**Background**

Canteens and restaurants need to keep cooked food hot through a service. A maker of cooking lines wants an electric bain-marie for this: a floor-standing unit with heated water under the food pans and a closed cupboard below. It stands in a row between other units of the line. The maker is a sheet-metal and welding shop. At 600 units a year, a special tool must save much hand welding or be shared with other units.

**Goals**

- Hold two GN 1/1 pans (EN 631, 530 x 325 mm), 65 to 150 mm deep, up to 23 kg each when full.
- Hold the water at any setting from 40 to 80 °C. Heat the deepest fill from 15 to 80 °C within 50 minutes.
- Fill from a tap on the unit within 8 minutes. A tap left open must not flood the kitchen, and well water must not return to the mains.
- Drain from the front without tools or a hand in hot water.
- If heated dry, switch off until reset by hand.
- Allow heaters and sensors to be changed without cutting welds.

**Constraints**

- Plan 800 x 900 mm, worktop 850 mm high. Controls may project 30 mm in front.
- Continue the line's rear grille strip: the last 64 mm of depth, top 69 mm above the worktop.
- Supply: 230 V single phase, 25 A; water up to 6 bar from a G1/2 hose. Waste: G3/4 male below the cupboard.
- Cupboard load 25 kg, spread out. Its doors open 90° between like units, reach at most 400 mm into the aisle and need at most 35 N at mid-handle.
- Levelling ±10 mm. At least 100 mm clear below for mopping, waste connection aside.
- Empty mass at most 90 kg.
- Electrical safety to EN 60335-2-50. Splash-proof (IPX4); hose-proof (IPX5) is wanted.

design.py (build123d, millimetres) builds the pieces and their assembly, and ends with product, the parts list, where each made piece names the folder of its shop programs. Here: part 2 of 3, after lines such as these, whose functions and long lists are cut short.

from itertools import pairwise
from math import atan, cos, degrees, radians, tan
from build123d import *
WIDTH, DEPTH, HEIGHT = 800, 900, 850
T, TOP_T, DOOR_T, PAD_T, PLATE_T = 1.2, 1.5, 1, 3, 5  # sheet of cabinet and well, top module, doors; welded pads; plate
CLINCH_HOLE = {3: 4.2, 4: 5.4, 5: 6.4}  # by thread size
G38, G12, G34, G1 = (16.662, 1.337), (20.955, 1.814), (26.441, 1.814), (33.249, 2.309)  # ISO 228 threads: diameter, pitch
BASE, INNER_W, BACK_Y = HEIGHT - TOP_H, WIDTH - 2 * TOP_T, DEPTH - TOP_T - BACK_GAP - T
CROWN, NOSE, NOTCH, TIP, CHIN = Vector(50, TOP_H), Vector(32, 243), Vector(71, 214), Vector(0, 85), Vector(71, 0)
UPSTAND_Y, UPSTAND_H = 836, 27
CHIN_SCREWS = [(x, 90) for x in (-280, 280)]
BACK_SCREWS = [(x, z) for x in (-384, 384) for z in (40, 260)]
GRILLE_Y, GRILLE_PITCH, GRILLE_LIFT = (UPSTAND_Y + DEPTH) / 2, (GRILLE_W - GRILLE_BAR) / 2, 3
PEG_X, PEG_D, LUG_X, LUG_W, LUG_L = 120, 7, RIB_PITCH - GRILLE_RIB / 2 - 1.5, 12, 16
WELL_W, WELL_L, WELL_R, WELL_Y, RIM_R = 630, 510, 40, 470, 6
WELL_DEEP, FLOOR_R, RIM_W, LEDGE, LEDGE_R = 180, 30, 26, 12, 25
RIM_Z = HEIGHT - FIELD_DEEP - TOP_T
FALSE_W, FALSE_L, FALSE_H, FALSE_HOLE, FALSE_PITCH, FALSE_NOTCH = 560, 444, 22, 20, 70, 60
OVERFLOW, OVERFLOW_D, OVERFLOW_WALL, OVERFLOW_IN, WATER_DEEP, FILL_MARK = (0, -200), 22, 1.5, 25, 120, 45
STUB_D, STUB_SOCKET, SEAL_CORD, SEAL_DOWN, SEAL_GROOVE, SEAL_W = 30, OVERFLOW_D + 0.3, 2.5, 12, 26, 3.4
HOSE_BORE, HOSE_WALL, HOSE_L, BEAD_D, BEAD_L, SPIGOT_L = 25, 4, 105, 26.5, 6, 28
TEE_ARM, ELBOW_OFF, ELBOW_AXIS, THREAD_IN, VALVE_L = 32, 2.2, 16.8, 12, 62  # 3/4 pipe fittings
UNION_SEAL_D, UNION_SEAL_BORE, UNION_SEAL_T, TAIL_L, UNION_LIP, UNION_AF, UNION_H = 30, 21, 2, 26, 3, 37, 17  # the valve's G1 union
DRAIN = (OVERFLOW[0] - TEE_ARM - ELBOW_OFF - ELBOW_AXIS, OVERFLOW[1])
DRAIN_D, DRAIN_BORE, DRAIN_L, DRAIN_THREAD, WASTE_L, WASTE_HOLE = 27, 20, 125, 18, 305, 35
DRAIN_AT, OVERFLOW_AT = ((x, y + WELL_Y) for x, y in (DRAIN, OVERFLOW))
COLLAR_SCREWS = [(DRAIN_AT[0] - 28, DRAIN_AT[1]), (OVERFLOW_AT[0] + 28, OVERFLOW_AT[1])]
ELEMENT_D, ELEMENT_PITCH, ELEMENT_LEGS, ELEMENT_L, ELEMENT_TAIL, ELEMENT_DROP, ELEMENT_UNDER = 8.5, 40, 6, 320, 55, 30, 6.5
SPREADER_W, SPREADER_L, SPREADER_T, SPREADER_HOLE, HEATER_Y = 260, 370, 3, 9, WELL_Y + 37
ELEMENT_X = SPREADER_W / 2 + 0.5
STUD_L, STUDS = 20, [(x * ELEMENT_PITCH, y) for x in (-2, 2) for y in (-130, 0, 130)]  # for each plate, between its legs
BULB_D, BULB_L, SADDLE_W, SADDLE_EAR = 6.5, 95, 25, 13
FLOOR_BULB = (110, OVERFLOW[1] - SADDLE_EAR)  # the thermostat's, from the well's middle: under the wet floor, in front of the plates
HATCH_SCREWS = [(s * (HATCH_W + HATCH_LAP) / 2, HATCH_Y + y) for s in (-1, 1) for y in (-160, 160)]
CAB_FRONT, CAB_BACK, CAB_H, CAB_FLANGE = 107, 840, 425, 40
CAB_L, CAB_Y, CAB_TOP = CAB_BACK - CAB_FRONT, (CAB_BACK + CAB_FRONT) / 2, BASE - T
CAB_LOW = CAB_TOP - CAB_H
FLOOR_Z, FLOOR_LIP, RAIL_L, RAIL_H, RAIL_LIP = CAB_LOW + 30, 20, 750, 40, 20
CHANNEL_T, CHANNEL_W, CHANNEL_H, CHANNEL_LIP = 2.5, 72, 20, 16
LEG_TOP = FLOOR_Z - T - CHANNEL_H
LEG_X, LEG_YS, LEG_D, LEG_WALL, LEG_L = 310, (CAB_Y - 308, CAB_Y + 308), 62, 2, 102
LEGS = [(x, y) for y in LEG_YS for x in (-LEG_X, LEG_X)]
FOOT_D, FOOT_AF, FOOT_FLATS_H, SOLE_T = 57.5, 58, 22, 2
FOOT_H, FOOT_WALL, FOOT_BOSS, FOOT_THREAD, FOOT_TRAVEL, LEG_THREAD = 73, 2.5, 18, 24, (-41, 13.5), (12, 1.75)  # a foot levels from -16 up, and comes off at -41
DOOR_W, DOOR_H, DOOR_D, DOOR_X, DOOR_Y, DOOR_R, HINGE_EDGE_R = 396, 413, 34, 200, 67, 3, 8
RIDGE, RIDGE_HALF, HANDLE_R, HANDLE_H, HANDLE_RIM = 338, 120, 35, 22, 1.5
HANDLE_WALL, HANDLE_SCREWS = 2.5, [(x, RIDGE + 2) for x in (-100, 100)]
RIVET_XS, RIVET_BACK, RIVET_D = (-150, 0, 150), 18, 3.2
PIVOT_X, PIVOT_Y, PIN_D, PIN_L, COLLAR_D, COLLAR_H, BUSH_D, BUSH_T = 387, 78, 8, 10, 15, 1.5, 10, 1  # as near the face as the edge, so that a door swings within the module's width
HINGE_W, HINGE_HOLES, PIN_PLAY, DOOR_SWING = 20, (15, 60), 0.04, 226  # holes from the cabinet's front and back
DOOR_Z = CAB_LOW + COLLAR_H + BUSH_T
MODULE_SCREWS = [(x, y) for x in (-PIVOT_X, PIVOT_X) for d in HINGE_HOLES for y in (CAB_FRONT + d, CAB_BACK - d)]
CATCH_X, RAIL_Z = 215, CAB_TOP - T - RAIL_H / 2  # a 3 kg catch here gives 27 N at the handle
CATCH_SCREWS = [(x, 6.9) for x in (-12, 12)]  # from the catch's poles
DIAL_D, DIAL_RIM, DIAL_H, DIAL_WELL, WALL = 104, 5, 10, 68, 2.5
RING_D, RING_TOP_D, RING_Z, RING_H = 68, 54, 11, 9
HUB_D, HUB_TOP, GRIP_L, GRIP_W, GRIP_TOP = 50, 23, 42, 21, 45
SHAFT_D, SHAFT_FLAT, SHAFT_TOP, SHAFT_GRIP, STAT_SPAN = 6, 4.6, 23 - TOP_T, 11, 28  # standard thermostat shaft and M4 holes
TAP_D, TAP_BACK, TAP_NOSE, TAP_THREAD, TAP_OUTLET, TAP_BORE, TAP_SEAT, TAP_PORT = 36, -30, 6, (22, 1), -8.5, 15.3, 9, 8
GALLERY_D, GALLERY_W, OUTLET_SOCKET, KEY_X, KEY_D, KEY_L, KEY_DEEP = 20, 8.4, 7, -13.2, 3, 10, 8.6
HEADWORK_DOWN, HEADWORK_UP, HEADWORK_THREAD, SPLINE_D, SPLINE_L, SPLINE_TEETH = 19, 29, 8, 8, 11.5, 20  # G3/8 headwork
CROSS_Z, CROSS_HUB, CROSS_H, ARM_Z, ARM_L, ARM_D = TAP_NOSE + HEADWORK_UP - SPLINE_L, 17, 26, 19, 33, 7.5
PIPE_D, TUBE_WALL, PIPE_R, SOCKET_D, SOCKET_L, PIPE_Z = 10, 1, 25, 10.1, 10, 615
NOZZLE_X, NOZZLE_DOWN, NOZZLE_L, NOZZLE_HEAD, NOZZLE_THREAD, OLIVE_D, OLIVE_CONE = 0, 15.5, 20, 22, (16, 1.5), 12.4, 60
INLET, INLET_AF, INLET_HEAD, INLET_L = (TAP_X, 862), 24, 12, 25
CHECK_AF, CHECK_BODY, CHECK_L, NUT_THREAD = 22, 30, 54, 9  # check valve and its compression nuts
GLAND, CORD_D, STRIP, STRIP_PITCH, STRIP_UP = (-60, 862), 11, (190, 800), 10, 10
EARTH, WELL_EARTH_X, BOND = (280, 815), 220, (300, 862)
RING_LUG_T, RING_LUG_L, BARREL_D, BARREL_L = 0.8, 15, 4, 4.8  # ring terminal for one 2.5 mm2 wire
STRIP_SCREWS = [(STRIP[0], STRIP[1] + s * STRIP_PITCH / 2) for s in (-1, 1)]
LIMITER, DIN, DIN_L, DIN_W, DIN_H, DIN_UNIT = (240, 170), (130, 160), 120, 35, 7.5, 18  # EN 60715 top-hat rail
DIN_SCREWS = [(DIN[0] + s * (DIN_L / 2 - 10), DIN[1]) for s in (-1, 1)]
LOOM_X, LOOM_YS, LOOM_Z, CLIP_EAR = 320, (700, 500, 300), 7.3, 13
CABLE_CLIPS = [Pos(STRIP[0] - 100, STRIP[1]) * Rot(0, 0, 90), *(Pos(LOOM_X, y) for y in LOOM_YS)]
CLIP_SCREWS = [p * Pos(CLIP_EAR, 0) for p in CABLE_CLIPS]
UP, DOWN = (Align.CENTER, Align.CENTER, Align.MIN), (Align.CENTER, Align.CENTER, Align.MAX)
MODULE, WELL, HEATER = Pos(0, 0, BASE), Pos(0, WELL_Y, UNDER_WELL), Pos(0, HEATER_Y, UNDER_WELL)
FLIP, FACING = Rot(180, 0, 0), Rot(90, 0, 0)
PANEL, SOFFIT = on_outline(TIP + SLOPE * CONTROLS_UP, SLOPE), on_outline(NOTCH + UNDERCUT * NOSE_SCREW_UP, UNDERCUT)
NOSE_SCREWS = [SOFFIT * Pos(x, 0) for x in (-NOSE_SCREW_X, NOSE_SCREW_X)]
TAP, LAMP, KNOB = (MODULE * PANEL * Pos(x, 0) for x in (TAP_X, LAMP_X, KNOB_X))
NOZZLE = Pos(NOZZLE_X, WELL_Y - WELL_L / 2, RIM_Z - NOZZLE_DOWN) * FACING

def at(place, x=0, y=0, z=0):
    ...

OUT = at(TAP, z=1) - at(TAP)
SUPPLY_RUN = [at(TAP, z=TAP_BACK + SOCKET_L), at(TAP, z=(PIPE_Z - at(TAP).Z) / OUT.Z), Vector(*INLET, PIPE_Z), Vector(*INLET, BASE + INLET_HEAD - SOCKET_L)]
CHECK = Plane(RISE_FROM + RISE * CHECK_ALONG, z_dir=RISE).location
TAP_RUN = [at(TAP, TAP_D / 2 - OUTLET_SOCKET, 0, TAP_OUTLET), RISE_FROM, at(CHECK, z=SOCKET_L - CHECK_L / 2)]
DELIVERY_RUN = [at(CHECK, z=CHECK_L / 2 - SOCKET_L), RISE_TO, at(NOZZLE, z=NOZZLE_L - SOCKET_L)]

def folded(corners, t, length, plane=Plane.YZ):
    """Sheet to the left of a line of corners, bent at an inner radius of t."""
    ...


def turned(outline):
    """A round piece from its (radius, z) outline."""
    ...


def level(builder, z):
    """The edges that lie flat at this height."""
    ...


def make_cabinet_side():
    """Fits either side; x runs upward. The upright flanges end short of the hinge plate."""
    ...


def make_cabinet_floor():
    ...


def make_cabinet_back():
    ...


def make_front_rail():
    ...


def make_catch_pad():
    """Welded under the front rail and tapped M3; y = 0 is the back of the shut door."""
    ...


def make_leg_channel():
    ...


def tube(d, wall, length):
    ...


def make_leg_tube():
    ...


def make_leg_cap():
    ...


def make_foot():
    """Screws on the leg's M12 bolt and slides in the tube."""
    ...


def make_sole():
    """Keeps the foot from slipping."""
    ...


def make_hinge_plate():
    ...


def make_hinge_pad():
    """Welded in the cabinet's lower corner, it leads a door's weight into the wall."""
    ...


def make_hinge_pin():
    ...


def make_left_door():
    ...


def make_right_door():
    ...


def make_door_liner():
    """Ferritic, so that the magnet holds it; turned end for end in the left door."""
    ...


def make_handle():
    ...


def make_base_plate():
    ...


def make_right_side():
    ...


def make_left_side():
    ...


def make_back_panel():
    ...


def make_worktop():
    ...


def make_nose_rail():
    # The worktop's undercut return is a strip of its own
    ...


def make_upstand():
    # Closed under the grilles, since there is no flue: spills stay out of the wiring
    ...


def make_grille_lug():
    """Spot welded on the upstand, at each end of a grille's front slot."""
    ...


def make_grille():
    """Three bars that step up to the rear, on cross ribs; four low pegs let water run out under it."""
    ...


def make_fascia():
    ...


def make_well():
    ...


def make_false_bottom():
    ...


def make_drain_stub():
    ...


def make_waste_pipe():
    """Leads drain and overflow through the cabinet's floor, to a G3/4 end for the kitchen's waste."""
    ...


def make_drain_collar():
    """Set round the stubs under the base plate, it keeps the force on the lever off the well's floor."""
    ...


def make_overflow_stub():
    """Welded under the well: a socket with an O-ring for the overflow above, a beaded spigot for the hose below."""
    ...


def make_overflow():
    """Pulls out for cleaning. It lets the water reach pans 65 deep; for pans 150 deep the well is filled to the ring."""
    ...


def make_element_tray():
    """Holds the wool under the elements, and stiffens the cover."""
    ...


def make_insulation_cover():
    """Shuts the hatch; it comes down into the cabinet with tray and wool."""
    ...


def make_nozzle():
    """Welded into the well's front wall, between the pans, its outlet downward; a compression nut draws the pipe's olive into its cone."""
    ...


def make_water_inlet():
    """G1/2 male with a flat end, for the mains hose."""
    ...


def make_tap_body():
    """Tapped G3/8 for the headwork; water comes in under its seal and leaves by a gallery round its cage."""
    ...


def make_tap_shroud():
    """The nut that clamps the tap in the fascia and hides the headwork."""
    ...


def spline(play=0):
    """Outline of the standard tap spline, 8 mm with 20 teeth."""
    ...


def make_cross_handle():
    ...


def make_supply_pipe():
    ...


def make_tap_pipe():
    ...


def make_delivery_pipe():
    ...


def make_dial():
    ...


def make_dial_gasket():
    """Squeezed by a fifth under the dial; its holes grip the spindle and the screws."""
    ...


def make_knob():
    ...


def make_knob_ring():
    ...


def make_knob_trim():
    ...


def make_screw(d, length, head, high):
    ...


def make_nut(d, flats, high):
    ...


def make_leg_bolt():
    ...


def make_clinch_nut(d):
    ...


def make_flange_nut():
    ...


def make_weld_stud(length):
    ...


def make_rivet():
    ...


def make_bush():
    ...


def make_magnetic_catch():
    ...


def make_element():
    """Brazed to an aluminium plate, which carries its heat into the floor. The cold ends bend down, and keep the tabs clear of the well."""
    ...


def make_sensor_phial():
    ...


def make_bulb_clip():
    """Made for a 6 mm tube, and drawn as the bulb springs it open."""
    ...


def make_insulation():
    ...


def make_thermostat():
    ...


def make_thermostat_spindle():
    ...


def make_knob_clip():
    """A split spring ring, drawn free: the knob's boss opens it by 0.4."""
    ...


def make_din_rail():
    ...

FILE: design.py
def make_rail_unit(modules):
    """A contactor or fuse holder in the DIN 43880 housing; z = 0 is the rail's face."""
    wide = modules * DIN_UNIT - 0.4
    with BuildPart() as unit:
        with Locations((0, 0, -4)):
            Box(wide, 85, 48, align=UP)
            Box(wide, 45, 64, align=UP)
        with BuildSketch(Plane.YZ):  # hooks under the rail's lips
            half = [(DIN_W / 2 + 0.1, 0), (DIN_W / 2 + 0.1, -1), (DIN_W / 2 - 0.7, -1), (DIN_W / 2 + 0.5, -4)]
            Polygon(*half[::-1], *[(-y, z) for y, z in half], align=None)
        extrude(amount=wide, both=True, mode=Mode.SUBTRACT)
    return unit.part


def make_cable_clip():
    with BuildPart() as clip:
        with Locations((0, 0, LOOM_Z)):
            Cylinder(LOOM_Z, 12, rotation=(90, 0, 0))
            Cylinder(5, 12, rotation=(90, 0, 0), mode=Mode.SUBTRACT)
        Box(CLIP_EAR + 6, 12, 1.6, align=(Align.MIN, Align.CENTER, Align.MIN))
        with Locations((CLIP_EAR, 0)):
            Hole(2.65)
    return clip.part


def make_safety_thermostat():
    with BuildPart() as body:
        Box(44, 36, 32, align=UP)
        add(turned([(0, 0), (5, 0), (5, -9), (2.5, -9), (2.5, -14), (0, -14)]))  # neck and reset button
        with Locations((-10, 0, 36), (10, 0, 36)):
            Box(6.3, 0.8, 10)
    return body.part


def make_lamp():
    with BuildPart() as lamp:
        Cylinder(7, 3, align=UP)
        fillet(level(lamp, 3), 2)
        Cylinder(5, 30, align=DOWN)
        with Locations((-3, 0, -33), (3, 0, -33)):
            Box(0.8, 4.8, 8)
    return lamp.part


def make_terminal_strip():
    with BuildPart() as strip:
        Box(29, 19, 7.4, align=UP)
        with GridLocations(STRIP_PITCH, 9.6, 3, 2):
            Cylinder(3.45, 15.5, align=UP)
        with GridLocations(STRIP_PITCH, 0, 2, 1):
            Hole(1.6)
        with Locations(Pos(0, 0, 3.9) * FACING), GridLocations(STRIP_PITCH, 0, 3, 1):
            Hole(1.75)
    return strip.part


def make_gland():
    with BuildPart() as gland:
        add(turned([(CORD_D / 2, -7), (10, -7), (10, 7), (11.5, 7), (11.5, 18), (8, 24), (CORD_D / 2, 24)]))
        add(make_nut(20, 24, 6))
    return gland.part


def make_earth_lug():
    with BuildPart() as lug:
        with BuildSketch():
            Circle(6)
            Rectangle(RING_LUG_L - BARREL_L + 0.6, 3.4, align=(Align.MAX, Align.CENTER))
        extrude(amount=RING_LUG_T)
        with Locations(Pos(-RING_LUG_L, 0, BARREL_D / 2) * Rot(0, 90, 0)):
            add(tube(BARREL_D, RING_LUG_T, BARREL_L))
        Hole(3.2)
    return lug.part


def make_union_nut():
    with BuildPart() as nut:
        add(make_nut(PIPE_D, 19, 16))
        Hole(NOZZLE_THREAD[0] / 2, NUT_THREAD)
    return nut.part


def make_headwork():
    # Its discs and O-rings are left out
    with BuildPart() as body:
        low, bore = 1 - HEADWORK_DOWN, SPLINE_D / 2 + 0.1
        add(turned([(0, -4.8), (0, low + 4), (4, low + 4), (4, low + 2), (6.1, low + 2), (6.1, low), (7.3, low), (7.3, -HEADWORK_THREAD), (G38[0] / 2, -HEADWORK_THREAD),
                    (G38[0] / 2, 0), (10, 0), (10, 2.5), (6.2, 2.5), (6.2, 15.5), (bore, 15.5), (bore, -4.8)]))
        add(make_nut(12, 15, 8.5))
        with Locations((0, 0, -12)):  # windows where the water leaves
            Box(20, 9, 6, mode=Mode.SUBTRACT)
    return body.part


def make_headwork_seal():
    """Drawn free: the headwork presses it 0.5 into its seat."""
    return tube(12, 2, 3.5)


def make_tap_pin():
    with BuildPart() as pin:
        Cylinder(KEY_D / 2, KEY_L, align=DOWN)
        chamfer(pin.edges().filter_by(GeomType.CIRCLE), 0.4)
        Hole(KEY_D / 2 - 0.6)
        Box(0.36, KEY_D, KEY_L, align=(Align.CENTER, Align.MAX, Align.MAX), mode=Mode.SUBTRACT)
    return pin.part


def make_headwork_spindle():
    with BuildPart() as spindle:
        with Locations((0, 0, -4.5)):
            Cylinder(SPLINE_D / 2, HEADWORK_UP - SPLINE_L + 3.5, align=UP)
        with BuildSketch(Plane.XY.offset(HEADWORK_UP)):
            Polygon(*spline(), align=None)
        extrude(amount=-SPLINE_L - 1)
        with Locations((0, 0, HEADWORK_UP)):
            Hole(2.5, 9)
    return spindle.part


def make_drain_valve():
    """Its outlet, +x, is a union end with a flat seat, so that tee and overflow hose go on without being turned."""
    with BuildPart() as body:
        Cylinder(16.5, 33, rotation=(0, 90, 0))
        chamfer(body.edges().filter_by(GeomType.CIRCLE), 1.5)
        with BuildSketch(Plane.YZ.offset(-VALVE_L / 2)):
            RegularPolygon(16, 6, major_radius=False)
        extrude(amount=15)
        with Locations(Rot(0, -90, 0) * Pos(0, 0, VALVE_L / 2)):
            Hole(G34[0] / 2, 14)
        with BuildSketch(Plane.YZ.offset(VALVE_L / 2)):
            Circle(G1[0] / 2)
        extrude(amount=-15)
        Cylinder(7.5, 31.7, align=UP)
        Cylinder(DRAIN_BORE / 2, VALVE_L, rotation=(0, 90, 0), mode=Mode.SUBTRACT)
        Sphere(14.15, mode=Mode.SUBTRACT)
        Cylinder(4.1, 48, align=UP, mode=Mode.SUBTRACT)
    return body.part


def make_drain_lever():
    # The ball's seats are left out
    with BuildPart() as lever:
        Sphere(14)
        Cylinder(4, 39.8, align=UP)
        Cylinder(DRAIN_BORE / 2, VALVE_L, rotation=(0, 90, 0), mode=Mode.SUBTRACT)
        add(folded([(-7.9, 32), (11.7, 32), (26, 43.7), (91, 43.7)], 2.9, 15.8, Plane.XZ))
        with BuildSketch(Plane.YZ.offset(92)):  # sleeve
            with Locations((0, 45.1)):
                RectangleRounded(18.8, 5.8, 2.6)
        extrude(amount=-63.7)
        with BuildSketch(Plane.XY.offset(34.9)):  # nut
            RegularPolygon(6.4, 6)
        extrude(amount=4.4)
    return lever.part


def make_valve_tail():
    """Screwed into the tee on the bench, through its nut; z = 0 is its seat."""
    # The lugs for a key in its bore are left out
    bore, r, collar = DRAIN_BORE / 2, G34[0] / 2, UNION_SEAL_D / 2
    return turned([(bore, 0), (collar, 0), (collar, -UNION_LIP), (r, -UNION_LIP), (r, -TAIL_L), (bore, -TAIL_L)])


def make_valve_nut():
    with BuildPart() as nut:
        add(make_nut(G34[0] + 0.6, UNION_AF, UNION_H))
        with Locations((0, 0, UNION_H)):
            Hole(G1[0] / 2, UNION_H - UNION_LIP)
    return nut.part


def make_valve_seal():
    """Drawn free: the nut squeezes it by a fifth between tail and valve."""
    return tube(UNION_SEAL_D, (UNION_SEAL_D - UNION_SEAL_BORE) / 2, UNION_SEAL_T)


def make_check_valve():
    """It passes toward +z. It follows the tap, so that no water is shut in between the two as the pipes warm up."""
    # Its poppet and regulator are left out
    with BuildPart() as body:
        with BuildSketch():
            RegularPolygon(CHECK_AF / 2, 6, major_radius=False)
        extrude(amount=CHECK_BODY / 2, both=True)
        Cylinder(NOZZLE_THREAD[0] / 2, CHECK_L)
        with Locations([end * Pos(0, 0, CHECK_L / 2) for end in (FLIP, Rot())]):
            CounterBoreHole(TAP_PORT / 2, SOCKET_D / 2, SOCKET_L, CHECK_L)
            CounterSinkHole(TAP_PORT / 2, OLIVE_D / 2, SOCKET_L, OLIVE_CONE)
    return body.part


def make_waste_tee():
    with BuildPart() as tee:
        r = G34[0] / 2
        Cylinder(16, 2 * TEE_ARM)
        Cylinder(15.5, TEE_ARM, rotation=(0, 90, 0), align=UP)
        Hole(DRAIN_BORE / 2)
        for port in (Rot(), FLIP, Rot(0, 90, 0)):
            with Locations(port * Pos(0, 0, TEE_ARM)):
                CounterBoreHole(DRAIN_BORE / 2 - 0.5, r, 16, TEE_ARM)
    return tee.part


def make_hose_elbow():
    """Its thread points to -z, its barbs to +x."""
    with BuildPart() as elbow:
        Box(28, 28, 30.8, align=UP)
        Cylinder(G34[0] / 2, 16.5, align=DOWN)
        barbs = [p for i in range(5) for p in ((HOSE_BORE / 2, 21 + 5.6 * i), (13.4, 21 + 5.6 * i))]
        with Locations(Pos(0, 0, ELBOW_AXIS) * Rot(0, 90, 0)):
            add(turned([(0, 14), (HOSE_BORE / 2, 14), *barbs, (HOSE_BORE / 2, 49), (0, 49)]))
            Cylinder(9.4, 49, align=UP, mode=Mode.SUBTRACT)
        with Locations((0, 0, ELBOW_AXIS + 10)):
            Cylinder(9.5, 50, align=DOWN, mode=Mode.SUBTRACT)
    return elbow.part


def make_hose_clip():
    """Drawn tightened, 0.5 into the hose."""
    with BuildPart() as clip:
        r = HOSE_BORE / 2 + HOSE_WALL - 0.5
        Cylinder(r + 0.7, 9)
        with Locations((r + 4.5, 0)):  # worm housing
            Box(9, 20, 11)
        Hole(r)
    return clip.part


def make_grommet():
    r, hole = DRAIN_D / 2, WASTE_HOLE / 2
    return turned([(r, 2.2), (21, 2.2), (21, 0), (hole, 0), (hole, -T), (21, -T), (21, -T - 2.2), (r, -T - 2.2)])


def make_overflow_seal():
    with BuildPart() as ring:
        Torus((OVERFLOW_D + SEAL_CORD) / 2, SEAL_CORD / 2)
    return ring.part


def copies(name, *numbers):
    return [f"{name}-{n}" for n in numbers]


def each(name, count):
    return copies(name, *range(1, count + 1))


def put(names, way, travel=40):
    return {"put": [names] if isinstance(names, str) else names, "from": way, "travel": travel}

def from_inside(screws):
    return [{"put": pair, "path": [[0, 0, -100], [x, 0, 0], [0, -DEPTH, 0]]} for pair, x in ((screws[:2], 80), (screws[2:], -80))]


def from_cabinet(names, rise):
    return {"put": names, "path": [[0, 0, -rise], [0, -DEPTH, 0]]}


def group(name, first, *steps):
    return {"group": name, "steps": [{"put": [first]}, *steps]}


def thread(male, size, z0, z1, x=0, y=0):
    return {"male": male, "d": size[0], "pitch": size[1], "from": [x, y, z0], "to": [x, y, z1]}


def wire(finish, d, *points):
    return {"d": d, "finish": finish, "through": [["frame", p, way] for p, way in points]}

if __name__ == "__main__":
    doors = [Pos(s * DOOR_X, DOOR_Y, DOOR_Z) * FACING for s in (-1, 1)]
    door_edges = [FACING, Pos(0, DOOR_H) * Rot(-90, 0, 0)]
    hinges = [Pos(s * PIVOT_X, PIVOT_Y, z) * Rot(0, turn, 0) for s in (-1, 1) for z, turn in ((CAB_LOW, 0), (CAB_TOP - T - PLATE_T, 180))]
    front_screws, rear_screws = MODULE_SCREWS[::2], MODULE_SCREWS[1::2]
    tray = Pos(0, HEATER_Y, CAB_TOP)
    plate_studs = [HEATER * Pos(side + x, y) * FLIP for side in (-ELEMENT_X, ELEMENT_X) for x, y in STUDS]
    bulbs = [WELL * Pos(*FLOOR_BULB) * FLIP * Rot(0, 0, 90), HEATER * Pos(0, 0, -SPREADER_T) * FLIP]  # the cut-out's lies on the edges of both plates
    clip_studs = [p * Pos(-SADDLE_EAR, 0, z) for p, z in zip(bulbs, (0, -SPREADER_T))]
    catches = [Pos(x, DOOR_Y + DOOR_D, RAIL_Z - RAIL_H / 2 - PAD_T) for x in (-CATCH_X, CATCH_X)]
    earths = [Pos(*EARTH, BASE), WELL * Pos(WELL_EARTH_X, -WELL_L / 2 - T, WELL_DEEP / 2) * FACING * Rot(0, 0, 180), MODULE * PANEL * Pos(DIN[0], 0, -TOP_T) * Rot(0, 180, 0)]
    lugs = [p * Pos(0, 0, 1) for p in earths] + [p * Pos(0, 0, 1 + RING_LUG_T) * Rot(0, 0, 180) for p in earths[:2]]  # one for each wire; the upper ones lead on to the next stud
    bond = Pos(*BOND, CAB_TOP) * FLIP  # outside, for the conductor that bonds the modules of a line
    contactor, control_fuse, main_fuse = (Pos(DIN[0] + n * DIN_UNIT, DIN[1], BASE + DIN_H) for n in (-1, 0.5, 1.5))
    panel_fixings = [  # the screw's seat, and the sheet between it and its nut
        *[(MODULE * p, 2 * TOP_T) for p in NOSE_SCREWS], *[(Pos(*p, CAB_TOP) * FLIP, T + TOP_T) for p in CHIN_SCREWS],
        *[(MODULE * Pos(x, BACK_Y + T, z) * Rot(-90, 0, 0), T + TOP_T) for x, z in BACK_SCREWS],
        *[(Pos(*p, BASE + 1), 1 + T) for p in DIN_SCREWS], *[(Pos(*p, CAB_TOP - TOP_T) * FLIP, T + TOP_T) for p in COLLAR_SCREWS],
        *[(Pos(*p, CAB_TOP - DOOR_T) * FLIP, T + DOOR_T) for p in HATCH_SCREWS]]
    inlet = Pos(*INLET, BASE) * FLIP
    pipe_ends = [NOZZLE * Pos(0, 0, NOZZLE_L), *(CHECK * end * Pos(0, 0, CHECK_L / 2) for end in (FLIP, Rot()))]
    stub = WELL * Pos(*DRAIN, -DRAIN_L) * FLIP
    valve = Plane(at(stub, z=17), x_dir=(0, 0, -1), z_dir=(0, -1, 0)).location
    union = Pos(at(valve, VALVE_L / 2 + 0.8 * UNION_SEAL_T))
    tee, spigot = union * Pos(0, 0, THREAD_IN - TAIL_L - TEE_ARM), WELL * Pos(*OVERFLOW, -DRAIN_L)
    waste, hose = tee * Pos(0, 0, THREAD_IN - TEE_ARM), spigot * Pos(0, 0, SPIGOT_L - 2 - HOSE_L)
    headwork, stat, limiter, strip = TAP * Pos(0, 0, TAP_NOSE), KNOB * Pos(0, 0, -TOP_T), Pos(*LIMITER, BASE), Pos(*STRIP, CAB_TOP + STRIP_UP) * Rot(0, 0, 90)
    cabinet_side, channel, foot, liner, handle, grille, element = make_cabinet_side(), make_leg_channel(), make_foot(), make_door_liner(), make_handle(), make_grille(), make_element()
    hinge_screw, frame_screw, panel_screw, panel_nut = make_screw(5, 12, 9.5, 3.7), make_screw(5, 8, 9.5, 3.7), make_screw(4, 6, 8, 3.1), make_nut(10, 14, 3)

    assembly = Compound(children=[
        Pos(0, CAB_Y - T / 2, FLOOR_Z) * FLIP * make_cabinet_floor(),  # Cabinet floor-1
        *[Plane((s * WIDTH / 2, CAB_Y, CAB_LOW + CAB_H / 2), x_dir=(0, 0, 1), z_dir=(-s, 0, 0)).location * cabinet_side for s in (-1, 1)],  # Cabinet side
        Pos(0, CAB_BACK - T, CAB_TOP - T) * make_cabinet_back(),  # Cabinet back-1
        Pos(0, CAB_FRONT + T, RAIL_Z) * make_front_rail(),  # Front rail-1
        *[Pos(0, y, LEG_TOP) * channel for y in LEG_YS],  # Leg channel
        *[Pos(*p, LEG_TOP + CHANNEL_T) * make_leg_bolt() for p in LEGS],  # Leg bolt
        *[Pos(*p, LEG_TOP) * make_leg_cap() for p in LEGS],  # Leg cap
        *[Pos(*p, LEG_TOP - PLATE_T - LEG_L) * make_leg_tube() for p in LEGS],  # Leg tube
        *[Pos(*p, LEG_TOP - PLATE_T) * FLIP * make_nut(12, 18, 10.8) for p in LEGS],  # Leg nut
        *[Pos(*p, SOLE_T) * foot for p in LEGS],  # Foot
        *[Pos(*p, SOLE_T) * make_sole() for p in LEGS],  # Sole
        *[p * make_hinge_plate() for p in hinges],  # Hinge plate
        *[p * make_hinge_pin() for p in hinges],  # Hinge pin
        *[Pos(x, CAB_FRONT, CAB_LOW + T) * make_hinge_pad() for x in (-PIVOT_X, PIVOT_X)],  # Hinge pad
        *[Pos(*p, CAB_LOW + T + PAD_T) * make_clinch_nut(5) for p in front_screws],  # Clinch nut
        *[Pos(*p, BASE + TOP_T) * make_clinch_nut(5) for p in MODULE_SCREWS],  # Clinch nut
        *[Pos(0, 0, CAB_TOP) * p * FLIP * make_clinch_nut(5) for p in CLIP_SCREWS],  # Clinch nut
        *[Pos(*p, z - PLATE_T) * FLIP * hinge_screw for z in (CAB_LOW, CAB_TOP - T) for p in front_screws],  # Hinge screw
        *[Pos(*p, CAB_TOP - sheets * T) * FLIP * frame_screw for p, sheets in zip(rear_screws, (2, 1, 2, 1))],  # Frame screw
        *[p * make_catch_pad() for p in catches],  # Catch pad
        *[p * make_magnetic_catch() for p in catches],  # Magnetic catch
        *[p * Pos(*q, -3) * FLIP * make_screw(3, 6, 5.6, 2.4) for p in catches for q in CATCH_SCREWS],  # Catch screw
        doors[0] * make_left_door(),  # Left door-1
        doors[1] * make_right_door(),  # Right door-1
        *[p * Pos(0, DOOR_H / 2, -DOOR_D) * Rot(0, 0, turn) * liner for p, turn in zip(doors, (180, 0))],  # Door liner
        *[p * Pos(0, RIDGE) * handle for p in doors],  # Handle
        *[p * Pos(*q, -DOOR_T) * FLIP * make_screw(4.2, 13, 8, 3.4) for p in doors for q in HANDLE_SCREWS],  # Tapping screw
        *[p * Pos(x, 0, -RIVET_BACK) * edge * make_rivet() for p in doors for edge in door_edges for x in RIVET_XS],  # Rivet
        *[Pos(x, PIVOT_Y, DOOR_Z) * FACING * edge * make_bush() for x in (-PIVOT_X, PIVOT_X) for edge in door_edges],  # Bush
        MODULE * make_base_plate(),  # Base plate-1
        MODULE * Pos(-WIDTH / 2, 0) * make_left_side(),  # Left side-1
        MODULE * Pos(WIDTH / 2, 0) * make_right_side(),  # Right side-1
        MODULE * Pos(0, BACK_Y) * make_back_panel(),  # Back panel-1
        MODULE * make_fascia(),  # Fascia-1
        MODULE * Pos(0, NOSE.X, NOSE.Y) * make_nose_rail(),  # Nose rail-1
        *[p * panel_screw for p, _ in panel_fixings],  # Panel screw
        *[p * Pos(0, 0, -grip) * FLIP * make_clinch_nut(4) for p, grip in panel_fixings],  # Panel clinch nut
        Pos(0, 0, HEIGHT) * make_worktop(),  # Worktop-1
        Pos(0, GRILLE_Y, HEIGHT + UPSTAND_H) * make_upstand(),  # Upstand-1
        *[Pos(s * WIDTH / 4, GRILLE_Y - GRILLE_PITCH / 2, HEIGHT + UPSTAND_H) * Rot(0, 0, turn) * Pos(-LUG_X, 0) * make_grille_lug() for s in (-1, 1) for turn in (0, 180)],  # Grille lug
        *[Pos(s * WIDTH / 4, GRILLE_Y, HEIGHT + UPSTAND_H + GRILLE_LIFT) * grille for s in (-1, 1)],  # Grille
        Pos(0, WELL_Y, RIM_Z) * make_well(),  # Well-1
        WELL * Pos(0, 0, T + FALSE_H) * make_false_bottom(),  # False bottom-1
        WELL * Pos(*OVERFLOW, -OVERFLOW_IN) * make_overflow(),  # Overflow-1
        spigot * make_overflow_stub(),  # Overflow stub-1
        WELL * Pos(*OVERFLOW, -SEAL_DOWN) * make_overflow_seal(),  # Overflow seal-1
        stub * make_drain_stub(),  # Drain stub-1
        Pos(0, 0, CAB_TOP) * make_drain_collar(),  # Drain collar-1
        valve * make_drain_valve(),  # Drain valve-1
        valve * Rot(0, 0, -90) * make_drain_lever(),  # Drain lever-1
        union * make_valve_seal(),  # Valve seal-1
        union * make_valve_tail(),  # Valve tail-1
        union * Pos(0, 0, -2 * UNION_LIP) * make_valve_nut(),  # Valve nut-1
        tee * make_waste_tee(),  # Waste tee-1
        tee * Pos(TEE_ARM + ELBOW_OFF, 0) * Rot(0, 90, 0) * Rot(0, 0, 180) * make_hose_elbow(),  # Hose elbow-1
        hose * tube(HOSE_BORE + 2 * HOSE_WALL, HOSE_WALL, HOSE_L),  # Overflow hose-1
        *[hose * Pos(0, 0, z) * make_hose_clip() for z in (12, HOSE_L - 12)],  # Hose clip
        waste * make_waste_pipe(),  # Waste pipe-1
        Pos(*DRAIN_AT, FLOOR_Z) * make_grommet(),  # Grommet-1
        *[p * make_weld_stud(STUD_L) for p in plate_studs + clip_studs],  # Weld stud
        *[HEATER * Pos(x, 0, -ELEMENT_UNDER) * Rot(0, 0, 180) * element for x in (-ELEMENT_X, ELEMENT_X)],  # Element
        *[p * Pos(0, 0, SPREADER_T) * tube(12, 2.8, 0.5) for p in plate_studs],  # Wave washer
        *[p * Pos(0, 0, SPREADER_T + 0.5) * make_nut(6, 10, 6) for p in plate_studs],  # Stud nut
        *[p * make_sensor_phial() for p in bulbs],  # Sensor phial
        *[p * make_bulb_clip() for p in bulbs],  # Bulb clip
        *[p * Pos(-SADDLE_EAR, 0, 1) * make_nut(6, 10, 6) for p in bulbs],  # Stud nut
        tray * make_element_tray(),  # Element tray-1
        tray * Pos(0, 0, DOOR_T) * make_insulation(),  # Insulation-1
        Pos(0, 0, CAB_TOP) * make_insulation_cover(),  # Insulation cover-1
        NOZZLE * make_nozzle(),  # Nozzle-1
        *[p * Pos(0, 0, -NUT_THREAD) * make_union_nut() for p in pipe_ends],  # Union nut
        Pos(DELIVERY_RUN[0]) * make_delivery_pipe(),  # Delivery pipe-1
        CHECK * make_check_valve(),  # Check valve-1
        Pos(TAP_RUN[0]) * make_tap_pipe(),  # Tap pipe-1
        Pos(SUPPLY_RUN[0]) * make_supply_pipe(),  # Supply pipe-1
        inlet * make_water_inlet(),  # Water inlet-1
        Pos(*INLET, CAB_TOP) * FLIP * tube(37, 8, 3),  # Inlet washer-1
        Pos(*INLET, CAB_TOP - 3) * FLIP * make_nut(G12[0], 27, 5),  # Backnut-1
        TAP * make_tap_body(),  # Tap body-1
        TAP * Pos(KEY_X, 0, KEY_L - KEY_DEEP - TOP_T) * make_tap_pin(),  # Tap pin-1
        TAP * make_tap_shroud(),  # Tap shroud-1
        headwork * make_headwork(),  # Headwork-1
        headwork * Pos(0, 0, -HEADWORK_DOWN - 0.5) * make_headwork_seal(),  # Headwork seal-1
        headwork * Rot(0, 0, 45) * make_headwork_spindle(),  # Headwork spindle-1
        TAP * Pos(0, 0, CROSS_Z) * Rot(0, 0, 45) * make_cross_handle(),  # Cross handle-1
        TAP * Pos(0, 0, CROSS_Z + CROSS_H) * make_screw(5, 20, 9.5, 3.7),  # Tap screw-1
        stat * make_thermostat(),  # Thermostat-1
        KNOB * make_thermostat_spindle(),  # Thermostat spindle-1
        KNOB * make_dial_gasket(),  # Dial gasket-1
        KNOB * make_dial(),  # Dial-1
        *[KNOB * Pos(s * STAT_SPAN / 2, 0, WALL) * make_screw(4, 8, 8, 3.1) for s in (-1, 1)],  # Dial screw
        KNOB * make_knob(),  # Knob-1
        KNOB * Pos(0, 0, SHAFT_TOP - SHAFT_GRIP + 0.5) * make_knob_clip(),  # Knob clip-1
        KNOB * Pos(0, 0, RING_Z) * make_knob_ring(),  # Knob ring-1
        KNOB * Pos(0, 0, GRIP_TOP) * make_knob_trim(),  # Knob trim-1
        LAMP * make_lamp(),  # Lamp-1
        LAMP * Pos(0, 0, -TOP_T) * FLIP * panel_nut,  # Panel nut-1

        limiter * make_safety_thermostat(),  # Safety thermostat-1
        Pos(*LIMITER, CAB_TOP) * FLIP * panel_nut,  # Panel nut-2
        Pos(*DIN, BASE) * make_din_rail(),  # Mounting rail-1
        contactor * make_rail_unit(2),  # Contactor-1
        control_fuse * make_rail_unit(1),  # Control fuse-1
        main_fuse * make_rail_unit(1),  # Main fuse-1
        strip * make_terminal_strip(),  # Terminal strip-1

        *[Pos(*p, CAB_TOP + STRIP_UP + 7.4) * make_screw(3, 12, 5.6, 2.4) for p in STRIP_SCREWS],  # Strip screw
        *[Pos(*p, CAB_TOP) * tube(CLINCH_HOLE[3], 0.6, STRIP_UP) for p in STRIP_SCREWS],  # Strip standoff
        *[MODULE * p * make_cable_clip() for p in CABLE_CLIPS],  # Cable clip
        *[MODULE * p * Pos(0, 0, 1.6) * tube(10, 2.35, 1) for p in CLIP_SCREWS],  # Clip washer
        *[MODULE * p * Pos(0, 0, 2.6) * frame_screw for p in CLIP_SCREWS],  # Frame screw
        Pos(*GLAND, CAB_TOP) * FLIP * make_gland(),  # Cable gland-1
        Pos(*GLAND, BASE) * make_nut(20, 24, 3),  # Gland nut-1
        *[p * make_weld_stud(12) for p in (*earths, bond)],  # Earth stud
        *[p * make_earth_lug() for p in lugs],  # Earth lug
        *[p * Pos(0, 0, RING_LUG_T) * make_flange_nut() for p in (*lugs[3:], lugs[2])],  # Earth nut
        bond * Pos(0, 0, 1) * make_flange_nut(),  # Earth nut-4
    ])

    LEFT, RIGHT, FRONT, REAR, BELOW, ABOVE = (-1, 0, 0), (1, 0, 0), (0, -1, 0), (0, 1, 0), (0, 0, -1), (0, 0, 1)
    STEEL, A2 = "stainless steel", {"material": "stainless steel 304", "finish": "stainless steel"}
    BRASS = {"material": "brass", "finish": "nickel"}
    HARD = {"material": "hardened stainless steel", "finish": STEEL}  # the grade of clinch fastener that is sold for 304 sheet of up to 88 HRB
    # Cut sheet edges are brushed and visible welds dressed flush by hand; no step lists this
    made = {
        ("stainless steel 304", STEEL): ["Cabinet floor", "Cabinet side", "Cabinet back", "Front rail", "Leg channel", "Leg cap", "Leg tube", "Hinge plate", "Hinge pin", "Left door",
                                         "Right door", "Base plate", "Left side", "Right side", "Back panel", "Fascia", "Nose rail", "Worktop", "Upstand", "Well", "False bottom",
                                         "Overflow", "Overflow stub", "Drain stub", "Waste pipe", "Grille lug", "Nozzle", "Knob trim", "Hinge pad", "Catch pad", "Drain collar"],
        ("stainless steel 430", STEEL): ["Door liner", "Element tray", "Insulation cover"],
        ("PA6-GF30", "black plastic"): ["Handle", "Knob"],
        ("PA6", "black plastic"): ["Dial"],
        ("silicone", "black rubber"): ["Dial gasket"],
        ("rubber NBR", "black rubber"): ["Sole"],
        ("cast iron", "black paint"): ["Grille"],  # the finish is vitreous enamel
        ("zinc", "chrome"): ["Foot"],
        ("aluminium 6061-T6", "polished aluminium"): ["Knob ring"],
        ("brass CW617N", "brass"): ["Tap body", "Water inlet"],
        ("brass C360", "chrome"): ["Tap shroud"],
        ("brass CC754S", "chrome"): ["Cross handle"],
        ("copper", "copper"): ["Supply pipe", "Tap pipe", "Delivery pipe"],
    }
    pieces = {name: {"folder": name.lower().replace(" ", "_"), "material": material, "finish": finish} for (material, finish), names in made.items() for name in names}
    for name, threads in {
        "Foot": [thread(False, LEG_THREAD, FOOT_H - FOOT_THREAD, FOOT_H)],
        "Catch pad": [thread(False, (3, 0.5), 0, PAD_T, *p) for p in CATCH_SCREWS],
        "Drain stub": [thread(True, G34, 0, -DRAIN_THREAD)],
        "Waste pipe": [thread(True, G34, 0, -DRAIN_THREAD), thread(True, G34, -WASTE_L, DRAIN_THREAD - WASTE_L)],
        "Nozzle": [thread(True, NOZZLE_THREAD, 6, NOZZLE_L)],
        "Water inlet": [thread(True, G12, 3, INLET_L)],
        "Tap body": [thread(True, TAP_THREAD, 0, TAP_NOSE), thread(False, G38, TAP_NOSE, TAP_NOSE - HEADWORK_THREAD - 2)],
        "Tap shroud": [thread(False, TAP_THREAD, 0, TAP_NOSE + 3)],
    }.items():
        pieces[name]["threads"] = threads
    thermostat = "capillary thermostat 30-90 C, 16 A, bulb 6.5 x 95, tube 1000, with stacked rotary off switch"
    tap_works = "ceramic tap headwork G3/8, 180 degrees, shuts clockwise"
    ball_valve = "ball valve G3/4, female and G1 union end, lever, DN 20, 30 bar"  # it and the waste fittings are set with thread sealant, which locks them facing as drawn
    pieces |= {
        "Leg bolt": {"bought": "ISO4017 M12x110", **A2},
        "Leg nut": {"bought": "ISO4032 M12", **A2},
        "Clinch nut": {"bought": "CLINCH M5", **HARD},
        "Panel clinch nut": {"bought": "CLINCH M4", **HARD},
        "Strip standoff": {"bought": "STANDOFF M3x10", **HARD},
        "Hinge screw": {"bought": "ISO7045 M5x12", **A2},  # with threadlocker
        "Tap screw": {"bought": "ISO7045 M5x20", **A2},  # with threadlocker
        "Catch screw": {"bought": "ISO7045 M3x6", **A2},  # with a locking patch
        "Frame screw": {"bought": "ISO7045 M5x8", **A2},
        "Panel screw": {"bought": "ISO7045 M4x6", **A2},
        "Dial screw": {"bought": "ISO7045 M4x8", **A2},
        "Tapping screw": {"bought": "TAPPING 4.2x13", **A2},
        "Strip screw": {"bought": "ISO7045 M3x12", **A2},
        "Stud nut": {"bought": "all-metal lock nut M6, ISO 7042, stainless A2", **A2, "threads": [thread(False, (6, 1), 0, 6)]},
        "Wave washer": {"bought": "DIN137 M6", **A2},  # set just short of flat; drawn flat
        "Earth nut": {"bought": "serrated flange nut M6, DIN 6923, stainless A2", **A2, "threads": [thread(False, (6, 1), 0, 6)]},
        "Clip washer": {"bought": "ISO7089 M5", **A2},
        "Inlet washer": {"bought": "ISO7089 M20", **A2},
        "Tap pin": {"bought": "stainless slotted spring pin 3 x 10, ISO 8752", "material": "stainless spring steel 301", "finish": STEEL, "flexible": True},
        "Cable clip": {"bought": "rubber-lined steel P-clip for 10 mm, 12 wide, M5", "material": "zinc steel", "finish": "zinc steel", "grams": 7},  # band and lining are drawn as one
        "Mounting rail": {"bought": "top-hat rail 35 x 7.5, EN 60715, 120 long", "material": "zinc steel", "finish": "zinc steel"},
        "Contactor": {"bought": "installation contactor, 2 poles, 40 A, coil 230 V, for top-hat rail", "material": "pa6", "finish": "light grey plastic", "grams": 230},
        "Control fuse": {"bought": "fuse holder 10 x 38 for top-hat rail, with fuse 2 A gG", "material": "pa6", "finish": "light grey plastic", "grams": 60},
        "Main fuse": {"bought": "fuse holder 10 x 38 for top-hat rail, with fuse 25 A gG", "material": "pa6", "finish": "light grey plastic", "grams": 60},
        "Rivet": {"bought": "blind rivet 3.2 x 6, dome, stainless A2", **A2, "set": True},
        "Weld stud": {"bought": "weld stud M6 x 20, ISO 13918 PT, stainless A2", **A2, "threads": [thread(True, (6, 1), 1, STUD_L)]},
        "Earth stud": {"bought": "weld stud M6 x 12, ISO 13918 PT, stainless A2", **A2, "threads": [thread(True, (6, 1), 1, 12)]},
        "Bush": {"bought": "flanged plain bush 8 x 10 x 7.5, flange 15, plastic", "material": "filled pa6 with solid lubricant", "finish": "dark grey plastic"},
        "Magnetic catch": {"bought": "magnetic catch 32 x 13, 3 kg", "material": "ferrite magnet in abs", "finish": "white plastic", "grams": 8},  # the door's liner is its strike
        "Element": {"bought": "heating plate 230 V 2200 W, tubular element brazed to aluminium 260 x 370 x 3", "material": "aluminium", "finish": "aluminium", "grams": 1500},  # bedded in heat paste
        "Insulation": {"bought": "mineral wool board 70 mm, 700 C, cut to size", "material": "mineral wool", "finish": "#c8b878 felt", "grams": 1100},
        "Thermostat": {"bought": thermostat, "material": "ceramic and steel", "finish": "white plastic", "grams": 110, "threads": [thread(False, (4, 0.7), 0, -6, s * STAT_SPAN / 2) for s in (-1, 1)]},
        "Thermostat spindle": {"bought": thermostat, "material": "zinc steel", "finish": "zinc steel"},
        "Knob clip": {"bought": "knob clip, split compression ring 9.2 x 7 x 0.8, for a 9.5 mm boss", "material": "stainless spring steel 301", "finish": STEEL, "flexible": True},
        "Safety thermostat": {"bought": "safety thermostat, thermal cut-out 230 C, manual reset, 230 V 25 A", "material": "ceramic and steel", "finish": "zinc steel", "grams": 80, "threads": [thread(True, (10, 1), 0, -9)]},
        "Sensor phial": {"bought": "sensing phial 6.5 x 95, supplied on its capillary", "material": "copper", "finish": "copper"},  # each is part of its thermostat
        "Bulb clip": {"bought": "one-ear saddle clip for 6 mm tube, 25 wide, stainless", **A2},
        "Lamp": {"bought": "neon indicator lamp 230 V, red lens 14 mm, M10x1, sealed to IP65", "material": "pc", "finish": "#8c1018 plastic", "grams": 6, "threads": [thread(True, (10, 1), 0, -30)]},
        "Panel nut": {"bought": "thin panel nut M10x1, hexagon 14, 3 thick, brass", **BRASS, "threads": [thread(False, (10, 1), 0, 3)]},
        "Terminal strip": {"bought": "terminal strip, 3 poles, 4 mm2, 450 V, 32 A", "material": "pa6", "finish": "white plastic", "grams": 12},
        "Cable gland": {"bought": "brass cable gland M20 x 1.5, cable 7 to 13 mm, IP68", **BRASS, "threads": [thread(True, (20, 1.5), 0, -7)]},
        "Gland nut": {"bought": "thin panel nut M20x1.5, hexagon 24, 3 thick, brass", **BRASS, "threads": [thread(False, (20, 1.5), 0, 3)]},
        "Earth lug": {"bought": "uninsulated crimp ring terminal M6, 1.5 to 2.5 mm2", "material": "copper, tinned", "finish": "tin"},
        "Union nut": {"bought": "compression nut M16x1.5 with olive, for 10 mm tube", **BRASS, "threads": [thread(False, NOZZLE_THREAD, 0, NUT_THREAD)]},
        "Backnut": {"bought": "hex lock nut G1/2, 27 across flats, 5 high", **BRASS, "threads": [thread(False, G12, 0, 5)]},
        "Headwork": {"bought": tap_works, **BRASS, "threads": [thread(True, G38, 0, -HEADWORK_THREAD)]},
        "Headwork spindle": {"bought": tap_works, **BRASS, "threads": [thread(False, (5, 0.8), HEADWORK_UP, HEADWORK_UP - 9)]},
        "Headwork seal": {"bought": tap_works, "material": "rubber EPDM", "finish": "black rubber", "flexible": True},
        "Drain valve": {"bought": ball_valve, **BRASS, "threads": [
            {**thread(male, size, 0, 0), "from": [s * VALVE_L / 2, 0, 0], "to": [s * 17, 0, 0]} for male, size, s in ((False, G34, -1), (True, G1, 1))]},
        "Drain lever": {"bought": ball_valve, "material": "brass and steel", "finish": "red paint"},
        "Valve tail": {"bought": "union tail 3/4 male, flat seat, for a G1 nut, supplied with the valve", **BRASS, "threads": [thread(True, G34, -TAIL_L, 14 - TAIL_L)]},
        "Valve nut": {"bought": "union nut G1, 37 across flats, supplied with the valve", **BRASS, "threads": [thread(False, G1, UNION_H, UNION_LIP)]},
        "Valve seal": {"bought": "flat EPDM washer for G1, 30 x 21 x 2, supplied with the valve", "material": "rubber EPDM", "finish": "black rubber"},
        "Waste tee": {"bought": "pipe tee 3/4, female, stainless", **A2, "threads": [
            thread(False, G34, TEE_ARM, TEE_ARM - 16), thread(False, G34, -TEE_ARM, 16 - TEE_ARM), {**thread(False, G34, 0, 0), "from": [TEE_ARM, 0, 0], "to": [TEE_ARM - 16, 0, 0]}]},
        "Hose elbow": {"bought": "elbow hose barb fitting R3/4, hose 25 mm, brass", "material": "brass", "finish": "brass", "grams": 231, "threads": [thread(True, G34, 0, -16.5)]},
        "Overflow hose": {"bought": f"reinforced silicone hose 25 x 33, cut to {HOSE_L}", "material": "silicone", "finish": "black rubber"},
        "Hose clip": {"bought": "worm-drive hose clip 25 to 40, 9 wide, DIN 3017, stainless", **A2},
        "Overflow seal": {"bought": "ORING 22x2.5", "material": "rubber EPDM", "finish": "black rubber"},
        "Grommet": {"bought": "EPDM grommet for a 35 mm hole, bore 27, 1.2 mm panel", "material": "rubber EPDM", "finish": "black rubber"},
        "Check valve": {"bought": "in-line check valve with flow regulator 6 l/min, 10 mm compression ends, 10 bar, 90 C, EN 13959", **BRASS, "grams": 90,
                        "threads": [thread(True, NOZZLE_THREAD, s * CHECK_L / 2, s * CHECK_BODY / 2) for s in (-1, 1)]},
    }

    skins, sides, hands = ["Left door-1", "Right door-1"], ["Left side-1", "Right side-1"], ["left door", "right door"]
    rivets, clinch_nuts, panel_nuts = each("Rivet", 12), each("Clinch nut", 16), each("Panel clinch nut", 16)
    screws, panel_screws, hinge_screws, frame_screws = each("Tapping screw", 4), each("Panel screw", 16), each("Hinge screw", 8), each("Frame screw", 8)
    studs, stud_nuts = each("Weld stud", len(plate_studs + clip_studs)), each("Stud nut", len(plate_studs + clip_studs))
    foot_turns = [round(mm * 360 / LEG_THREAD[1]) for mm in FOOT_TRAVEL]
    rail_units = ["Contactor-1", "Control fuse-1", "Main fuse-1"]
    tabs = [at(HEATER, x + s * ELEMENT_PITCH * (ELEMENT_LEGS - 1) / 2, ELEMENT_L / 2 + ELEMENT_TAIL, -ELEMENT_UNDER - ELEMENT_DROP - 12) for x in (-ELEMENT_X, ELEMENT_X) for s in (-1, 1)]
    poles = {"brown silicone": -STRIP_PITCH, "blue silicone": 0, "green silicone": STRIP_PITCH}
    live, neutral, earth = poles
    crimps = [at(p, -RING_LUG_L, 0, BARREL_D / 2) for p in lugs]
    upward, cord_end = at(KNOB, y=1) - at(KNOB), at(MODULE * CABLE_CLIPS[0], 0, -20, LOOM_Z)
    lanes = [Vector(3.2, 0).rotate(Axis.Z, 60 * n) for n in range(6)] + [Vector()]
    loom = {core: [((LOOM_X + p.X, y, BASE + LOOM_Z + p.Y), FRONT) for y in LOOM_YS] for core, p in zip((earth, neutral, live, *range(len(tabs))), lanes)}

    product = {
        "name": "Electric bain-marie on a cabinet",
        "yearly": 600,
        "pieces": pieces,
        "bodies": {
            "frame": ["Cabinet floor-1"],
            **{hands[i]: [skins[i], f"Door liner-{i + 1}", f"Handle-{i + 1}", *screws[2 * i:2 * i + 2], *rivets[6 * i:6 * i + 6], *copies("Bush", 2 * i + 1, 2 * i + 2)] for i in (0, 1)},
            "knob": ["Knob-1", "Knob clip-1", "Knob ring-1", "Knob trim-1", "Thermostat spindle-1"],
            "tap": ["Cross handle-1", "Headwork spindle-1", "Tap screw-1"],
            "drain": ["Drain lever-1"],
            **{f"foot {n}": [f"Foot-{n}", f"Sole-{n}"] for n in range(1, 5)},
        },
        "joins": [
            # Spot welds
            *[[a, b, "weld"] for a in each("Cabinet side", 2) for b in ("Cabinet floor-1", "Cabinet back-1", "Front rail-1")],
            *[[a, "Cabinet floor-1", "weld"] for a in ("Cabinet back-1", *each("Leg channel", 2))],
            ["Nose rail-1", "Worktop-1", "weld"], *[[a, "Front rail-1", "weld"] for a in each("Catch pad", 2)],
            ["Element tray-1", "Insulation cover-1", "weld"], *[[a, "Upstand-1", "weld"] for a in each("Grille lug", 4)],
            # TIG and stud welds
            *[[f"{a}-{n}", f"{b}-{n}", "weld"] for a, b in (("Leg cap", "Leg tube"), ("Hinge pin", "Hinge plate")) for n in range(1, 5)],
            *[[f"Leg bolt-{n}", f"Leg channel-{(n + 1) // 2}", "weld"] for n in range(1, 5)],
            *[["Well-1", a, "weld"] for a in ("Worktop-1", "Drain stub-1", "Overflow stub-1", "Nozzle-1", *studs)],
            *[[a, b, "weld"] for a in sides for b in ("Worktop-1", "Upstand-1")],
            ["Upstand-1", "Worktop-1", "weld"], *[[f"Hinge pad-{n}", f"Cabinet side-{n}", "weld"] for n in (1, 2)],
            *[[a, b, "weld"] for a, b in zip(("Base plate-1", "Well-1", "Fascia-1", "Base plate-1"), each("Earth stud", 4))],
            # Lead-free solder
            ["Supply pipe-1", "Water inlet-1", "solder"], ["Supply pipe-1", "Tap body-1", "solder"], ["Tap pipe-1", "Tap body-1", "solder"],
            *[[a, b, "crimp"] for a, b in zip(each("Union nut", 3), ("Delivery pipe-1", "Tap pipe-1", "Delivery pipe-1"))],  # it is the olive in the nut that bites the pipe
            *[[a, "Overflow hose-1", "clamp"] for a in each("Hose clip", 2)], *[["Overflow hose-1", a, "clamp"] for a in ("Overflow stub-1", "Hose elbow-1")],
            *[[f"Sensor phial-{n}", f"Bulb clip-{n}", "clamp"] for n in (1, 2)],
            ["Overflow seal-1", "Overflow stub-1", "press"],
            *[[f"Sole-{n}", f"Foot-{n}", "press"] for n in range(1, 5)],
            *[[a, b, "press"] for a, b in zip(clinch_nuts, copies("Hinge pad", 1, 1, 2, 2) + [sides[0]] * 4 + [sides[1]] * 4 + ["Base plate-1"] * 4)],
            *[[a, ("Nose rail-1", "Fascia-1", *sides, *["Base plate-1"] * 4)[n // 2], "press"] for n, a in enumerate(panel_nuts)],
            *[[a, "Base plate-1", "press"] for a in each("Strip standoff", 2)],
            *[[f"Bush-{n + 1}", skins[n // 2], "press"] for n in range(4)], ["Tap pin-1", "Tap body-1", "press"],  # oversize as sold, drawn as fitted
            *[[a, "Mounting rail-1", "snap"] for a in rail_units],
            ["Knob clip-1", "Knob-1", "clamp"], ["Knob-1", "Thermostat spindle-1", "press"],
            ["Knob ring-1", "Knob-1", "glue"], ["Knob trim-1", "Knob-1", "glue"],
            *[[a, "Upstand-1", "rests"] for a in each("Grille", 2)], ["False bottom-1", "Well-1", "rests"], ["Overflow-1", "Overflow stub-1", "rests"],
        ],
        "joints": [
            *[{"name": hands[i], "type": "hinge", "on": "frame", "moves": hands[i], "at": [s * PIVOT_X, PIVOT_Y, DOOR_Z], "axis": [0, 0, s], "range": [0, DOOR_SWING],
               "holds_by": [f"Magnetic catch-{i + 1}", f"Door liner-{i + 1}"]} for i, s in enumerate((-1, 1))],
            {"name": "knob", "type": "hinge", "on": "frame", "moves": "knob", "at": at(KNOB), "axis": -OUT, "range": [-90, 180], "holds_by": ["Thermostat spindle-1", "Thermostat-1"]},
            {"name": "tap", "type": "hinge", "on": "frame", "moves": "tap", "at": at(TAP), "axis": OUT, "range": [0, 180], "holds_by": ["Headwork spindle-1", "Headwork-1"]},
            {"name": "drain", "type": "hinge", "on": "frame", "moves": "drain", "at": at(valve), "axis": FRONT, "range": [0, 90], "holds_by": ["Drain lever-1", "Drain valve-1"]},
            *[{"name": f"foot {n}", "type": "screw", "on": "frame", "moves": f"foot {n}", "at": [*p, 0], "axis": ABOVE, "pitch": LEG_THREAD[1], "range": foot_turns, "comes_out": True} for n, p in enumerate(LEGS, 1)],
        ],
        "stops": [{"joint": hands[i], "at": angle, "between": pair} for i in (0, 1)
                  for angle, pair in ((0, [f"Door liner-{i + 1}", f"Magnetic catch-{i + 1}"]), (DOOR_SWING, [f"Handle-{i + 1}", f"Cabinet side-{i + 1}"]))]
        + [{"joint": f"foot {n}", "at": foot_turns[1], "between": [f"Foot-{n}", f"Leg tube-{n}"]} for n in range(1, 5)],
        "cables": [
            # Supply cable, 3 x 2.5 mm2, for a fixed connection behind an all-pole isolator
            wire("black rubber", CORD_D, ((-300, GLAND[1], CORD_D / 2), RIGHT), ((*GLAND, 250), ABOVE), ((*GLAND, BASE - 40), ABOVE), ((*GLAND, BASE + 15), ABOVE),
                 ((GLAND[0] + 55, GLAND[1] - 30, BASE + 55), (2, -1, 0)), (cord_end - Vector(35, 0), RIGHT), (cord_end, RIGHT)),
            *[wire(core, 3.4, (cord_end, RIGHT), (at(strip, x, 25, 3.9), RIGHT), (at(strip, x, 6, 3.9), RIGHT)) for core, x in poles.items()],
            # Earth: base plate, well, fascia; its wires are green and yellow
            wire(earth, 3.4, (at(strip, poles[earth], -6, 3.9), RIGHT), (crimps[0], RIGHT)),
            wire(earth, 3.4, (crimps[3], RIGHT), (at(earths[0], 45, -35, 12), FRONT), *loom[earth], ((LOOM_X + 20, 205, BASE + 80), ABOVE), (crimps[1], LEFT)),
            wire(earth, 3.4, (crimps[4], LEFT), (at(earths[1], 45, 0, 70), FRONT), (crimps[2], LEFT)),
            # Live, 19 A: main fuse, safety thermostat, contactor; the contactor breaks live and neutral to both elements
            wire(live, 3.4, (at(strip, poles[live], -6, 3.9), RIGHT), *loom[live], (at(main_fuse, 80, 85, 20), LEFT), (at(main_fuse, 0, 42.5, 20), FRONT)),
            wire(live, 3.4, (at(main_fuse, 0, -42.5, 20), FRONT), (at(limiter, -60, -45, 55), (1, 1, 1)), (at(limiter, -10, 0, 41), BELOW)),
            wire(live, 3.4, (at(limiter, 10, 0, 41), ABOVE), (at(main_fuse, 30, -75, 55), LEFT), (at(contactor, 9, -42.5, 20), REAR)),
            wire(neutral, 3.4, (at(strip, 0, -6, 3.9), RIGHT), *loom[neutral], (at(limiter, 40, -75, 25), LEFT), (at(contactor, 30, -75, 18), LEFT), (at(contactor, -9, -42.5, 20), REAR)),
            *[wire(core, 3, (tab, BELOW), (tab + Vector(30, 8 + 4 * n, -28), RIGHT), *loom[n], (at(contactor, 130, 95 + 4 * n, 12), LEFT), (at(contactor, x, 42.5, 20), FRONT))
              for n, (core, x, tab) in enumerate(zip((neutral, live) * 2, (-9, 9) * 2, tabs))],
            # Control: 2 A fuse, off switch and thermostat, then the contactor's coil with the lamp across it
            wire(live, 2.5, (at(contactor, 9, -42.5, 20), FRONT), (at(control_fuse, 0, -42.5, 20), REAR)),
            wire(live, 2.5, (at(control_fuse, 0, 42.5, 20), REAR), (at(limiter, -50, 10, 95), (1, -1, 0)), (at(stat, -30, -50, -45), RIGHT), (at(stat, -10, -27, -40), upward)),
            wire(live, 2.5, (at(stat, 10, -27, -40), -upward), (at(stat, -60, -60, -45), LEFT), (at(contactor, 9, -42.5, 38), REAR)),
            wire(neutral, 2.5, (at(contactor, -9, -42.5, 38), FRONT), (at(contactor, -9, -42.5, 20), REAR)),
            *[wire(core, 2, (at(LAMP, 3 * s, 0, -37), -OUT), (at(contactor, 9 * s, -42.5, 38), REAR)) for core, s in ((live, 1), (neutral, -1))],

            # The thermostats' sleeved capillary tubes carry no current; drawn as cables, without their spare coils
            wire("copper", 1.5, (at(stat, z=-48), -OUT), (at(bulbs[0], 0, -BULB_L, BULB_D), LEFT), (at(bulbs[0], 0, -BULB_L / 2, BULB_D / 2), LEFT)),
            wire("copper", 1.5, (at(limiter, 0, 18, 16), REAR), ((DIN[0], 230, BASE + 60), LEFT), (at(bulbs[1], 0, SPREADER_L / 2, BULB_D), REAR), (at(bulbs[1], 0, BULB_L / 2, BULB_D / 2), REAR)),
        ],
        "order": [
            {"put": ["Cabinet floor-1"]},

            *[step for n in (1, 2) for step in (
                group(f"channel {n}", f"Leg channel-{n}", put(copies("Leg bolt", 2 * n - 1, 2 * n), ABOVE, 130)), put(f"@channel {n}", BELOW))],
            *[group(f"pad {n}", f"Hinge pad-{n}", put(clinch_nuts[2 * n - 2:2 * n], ABOVE, 10)) for n in (1, 2)],
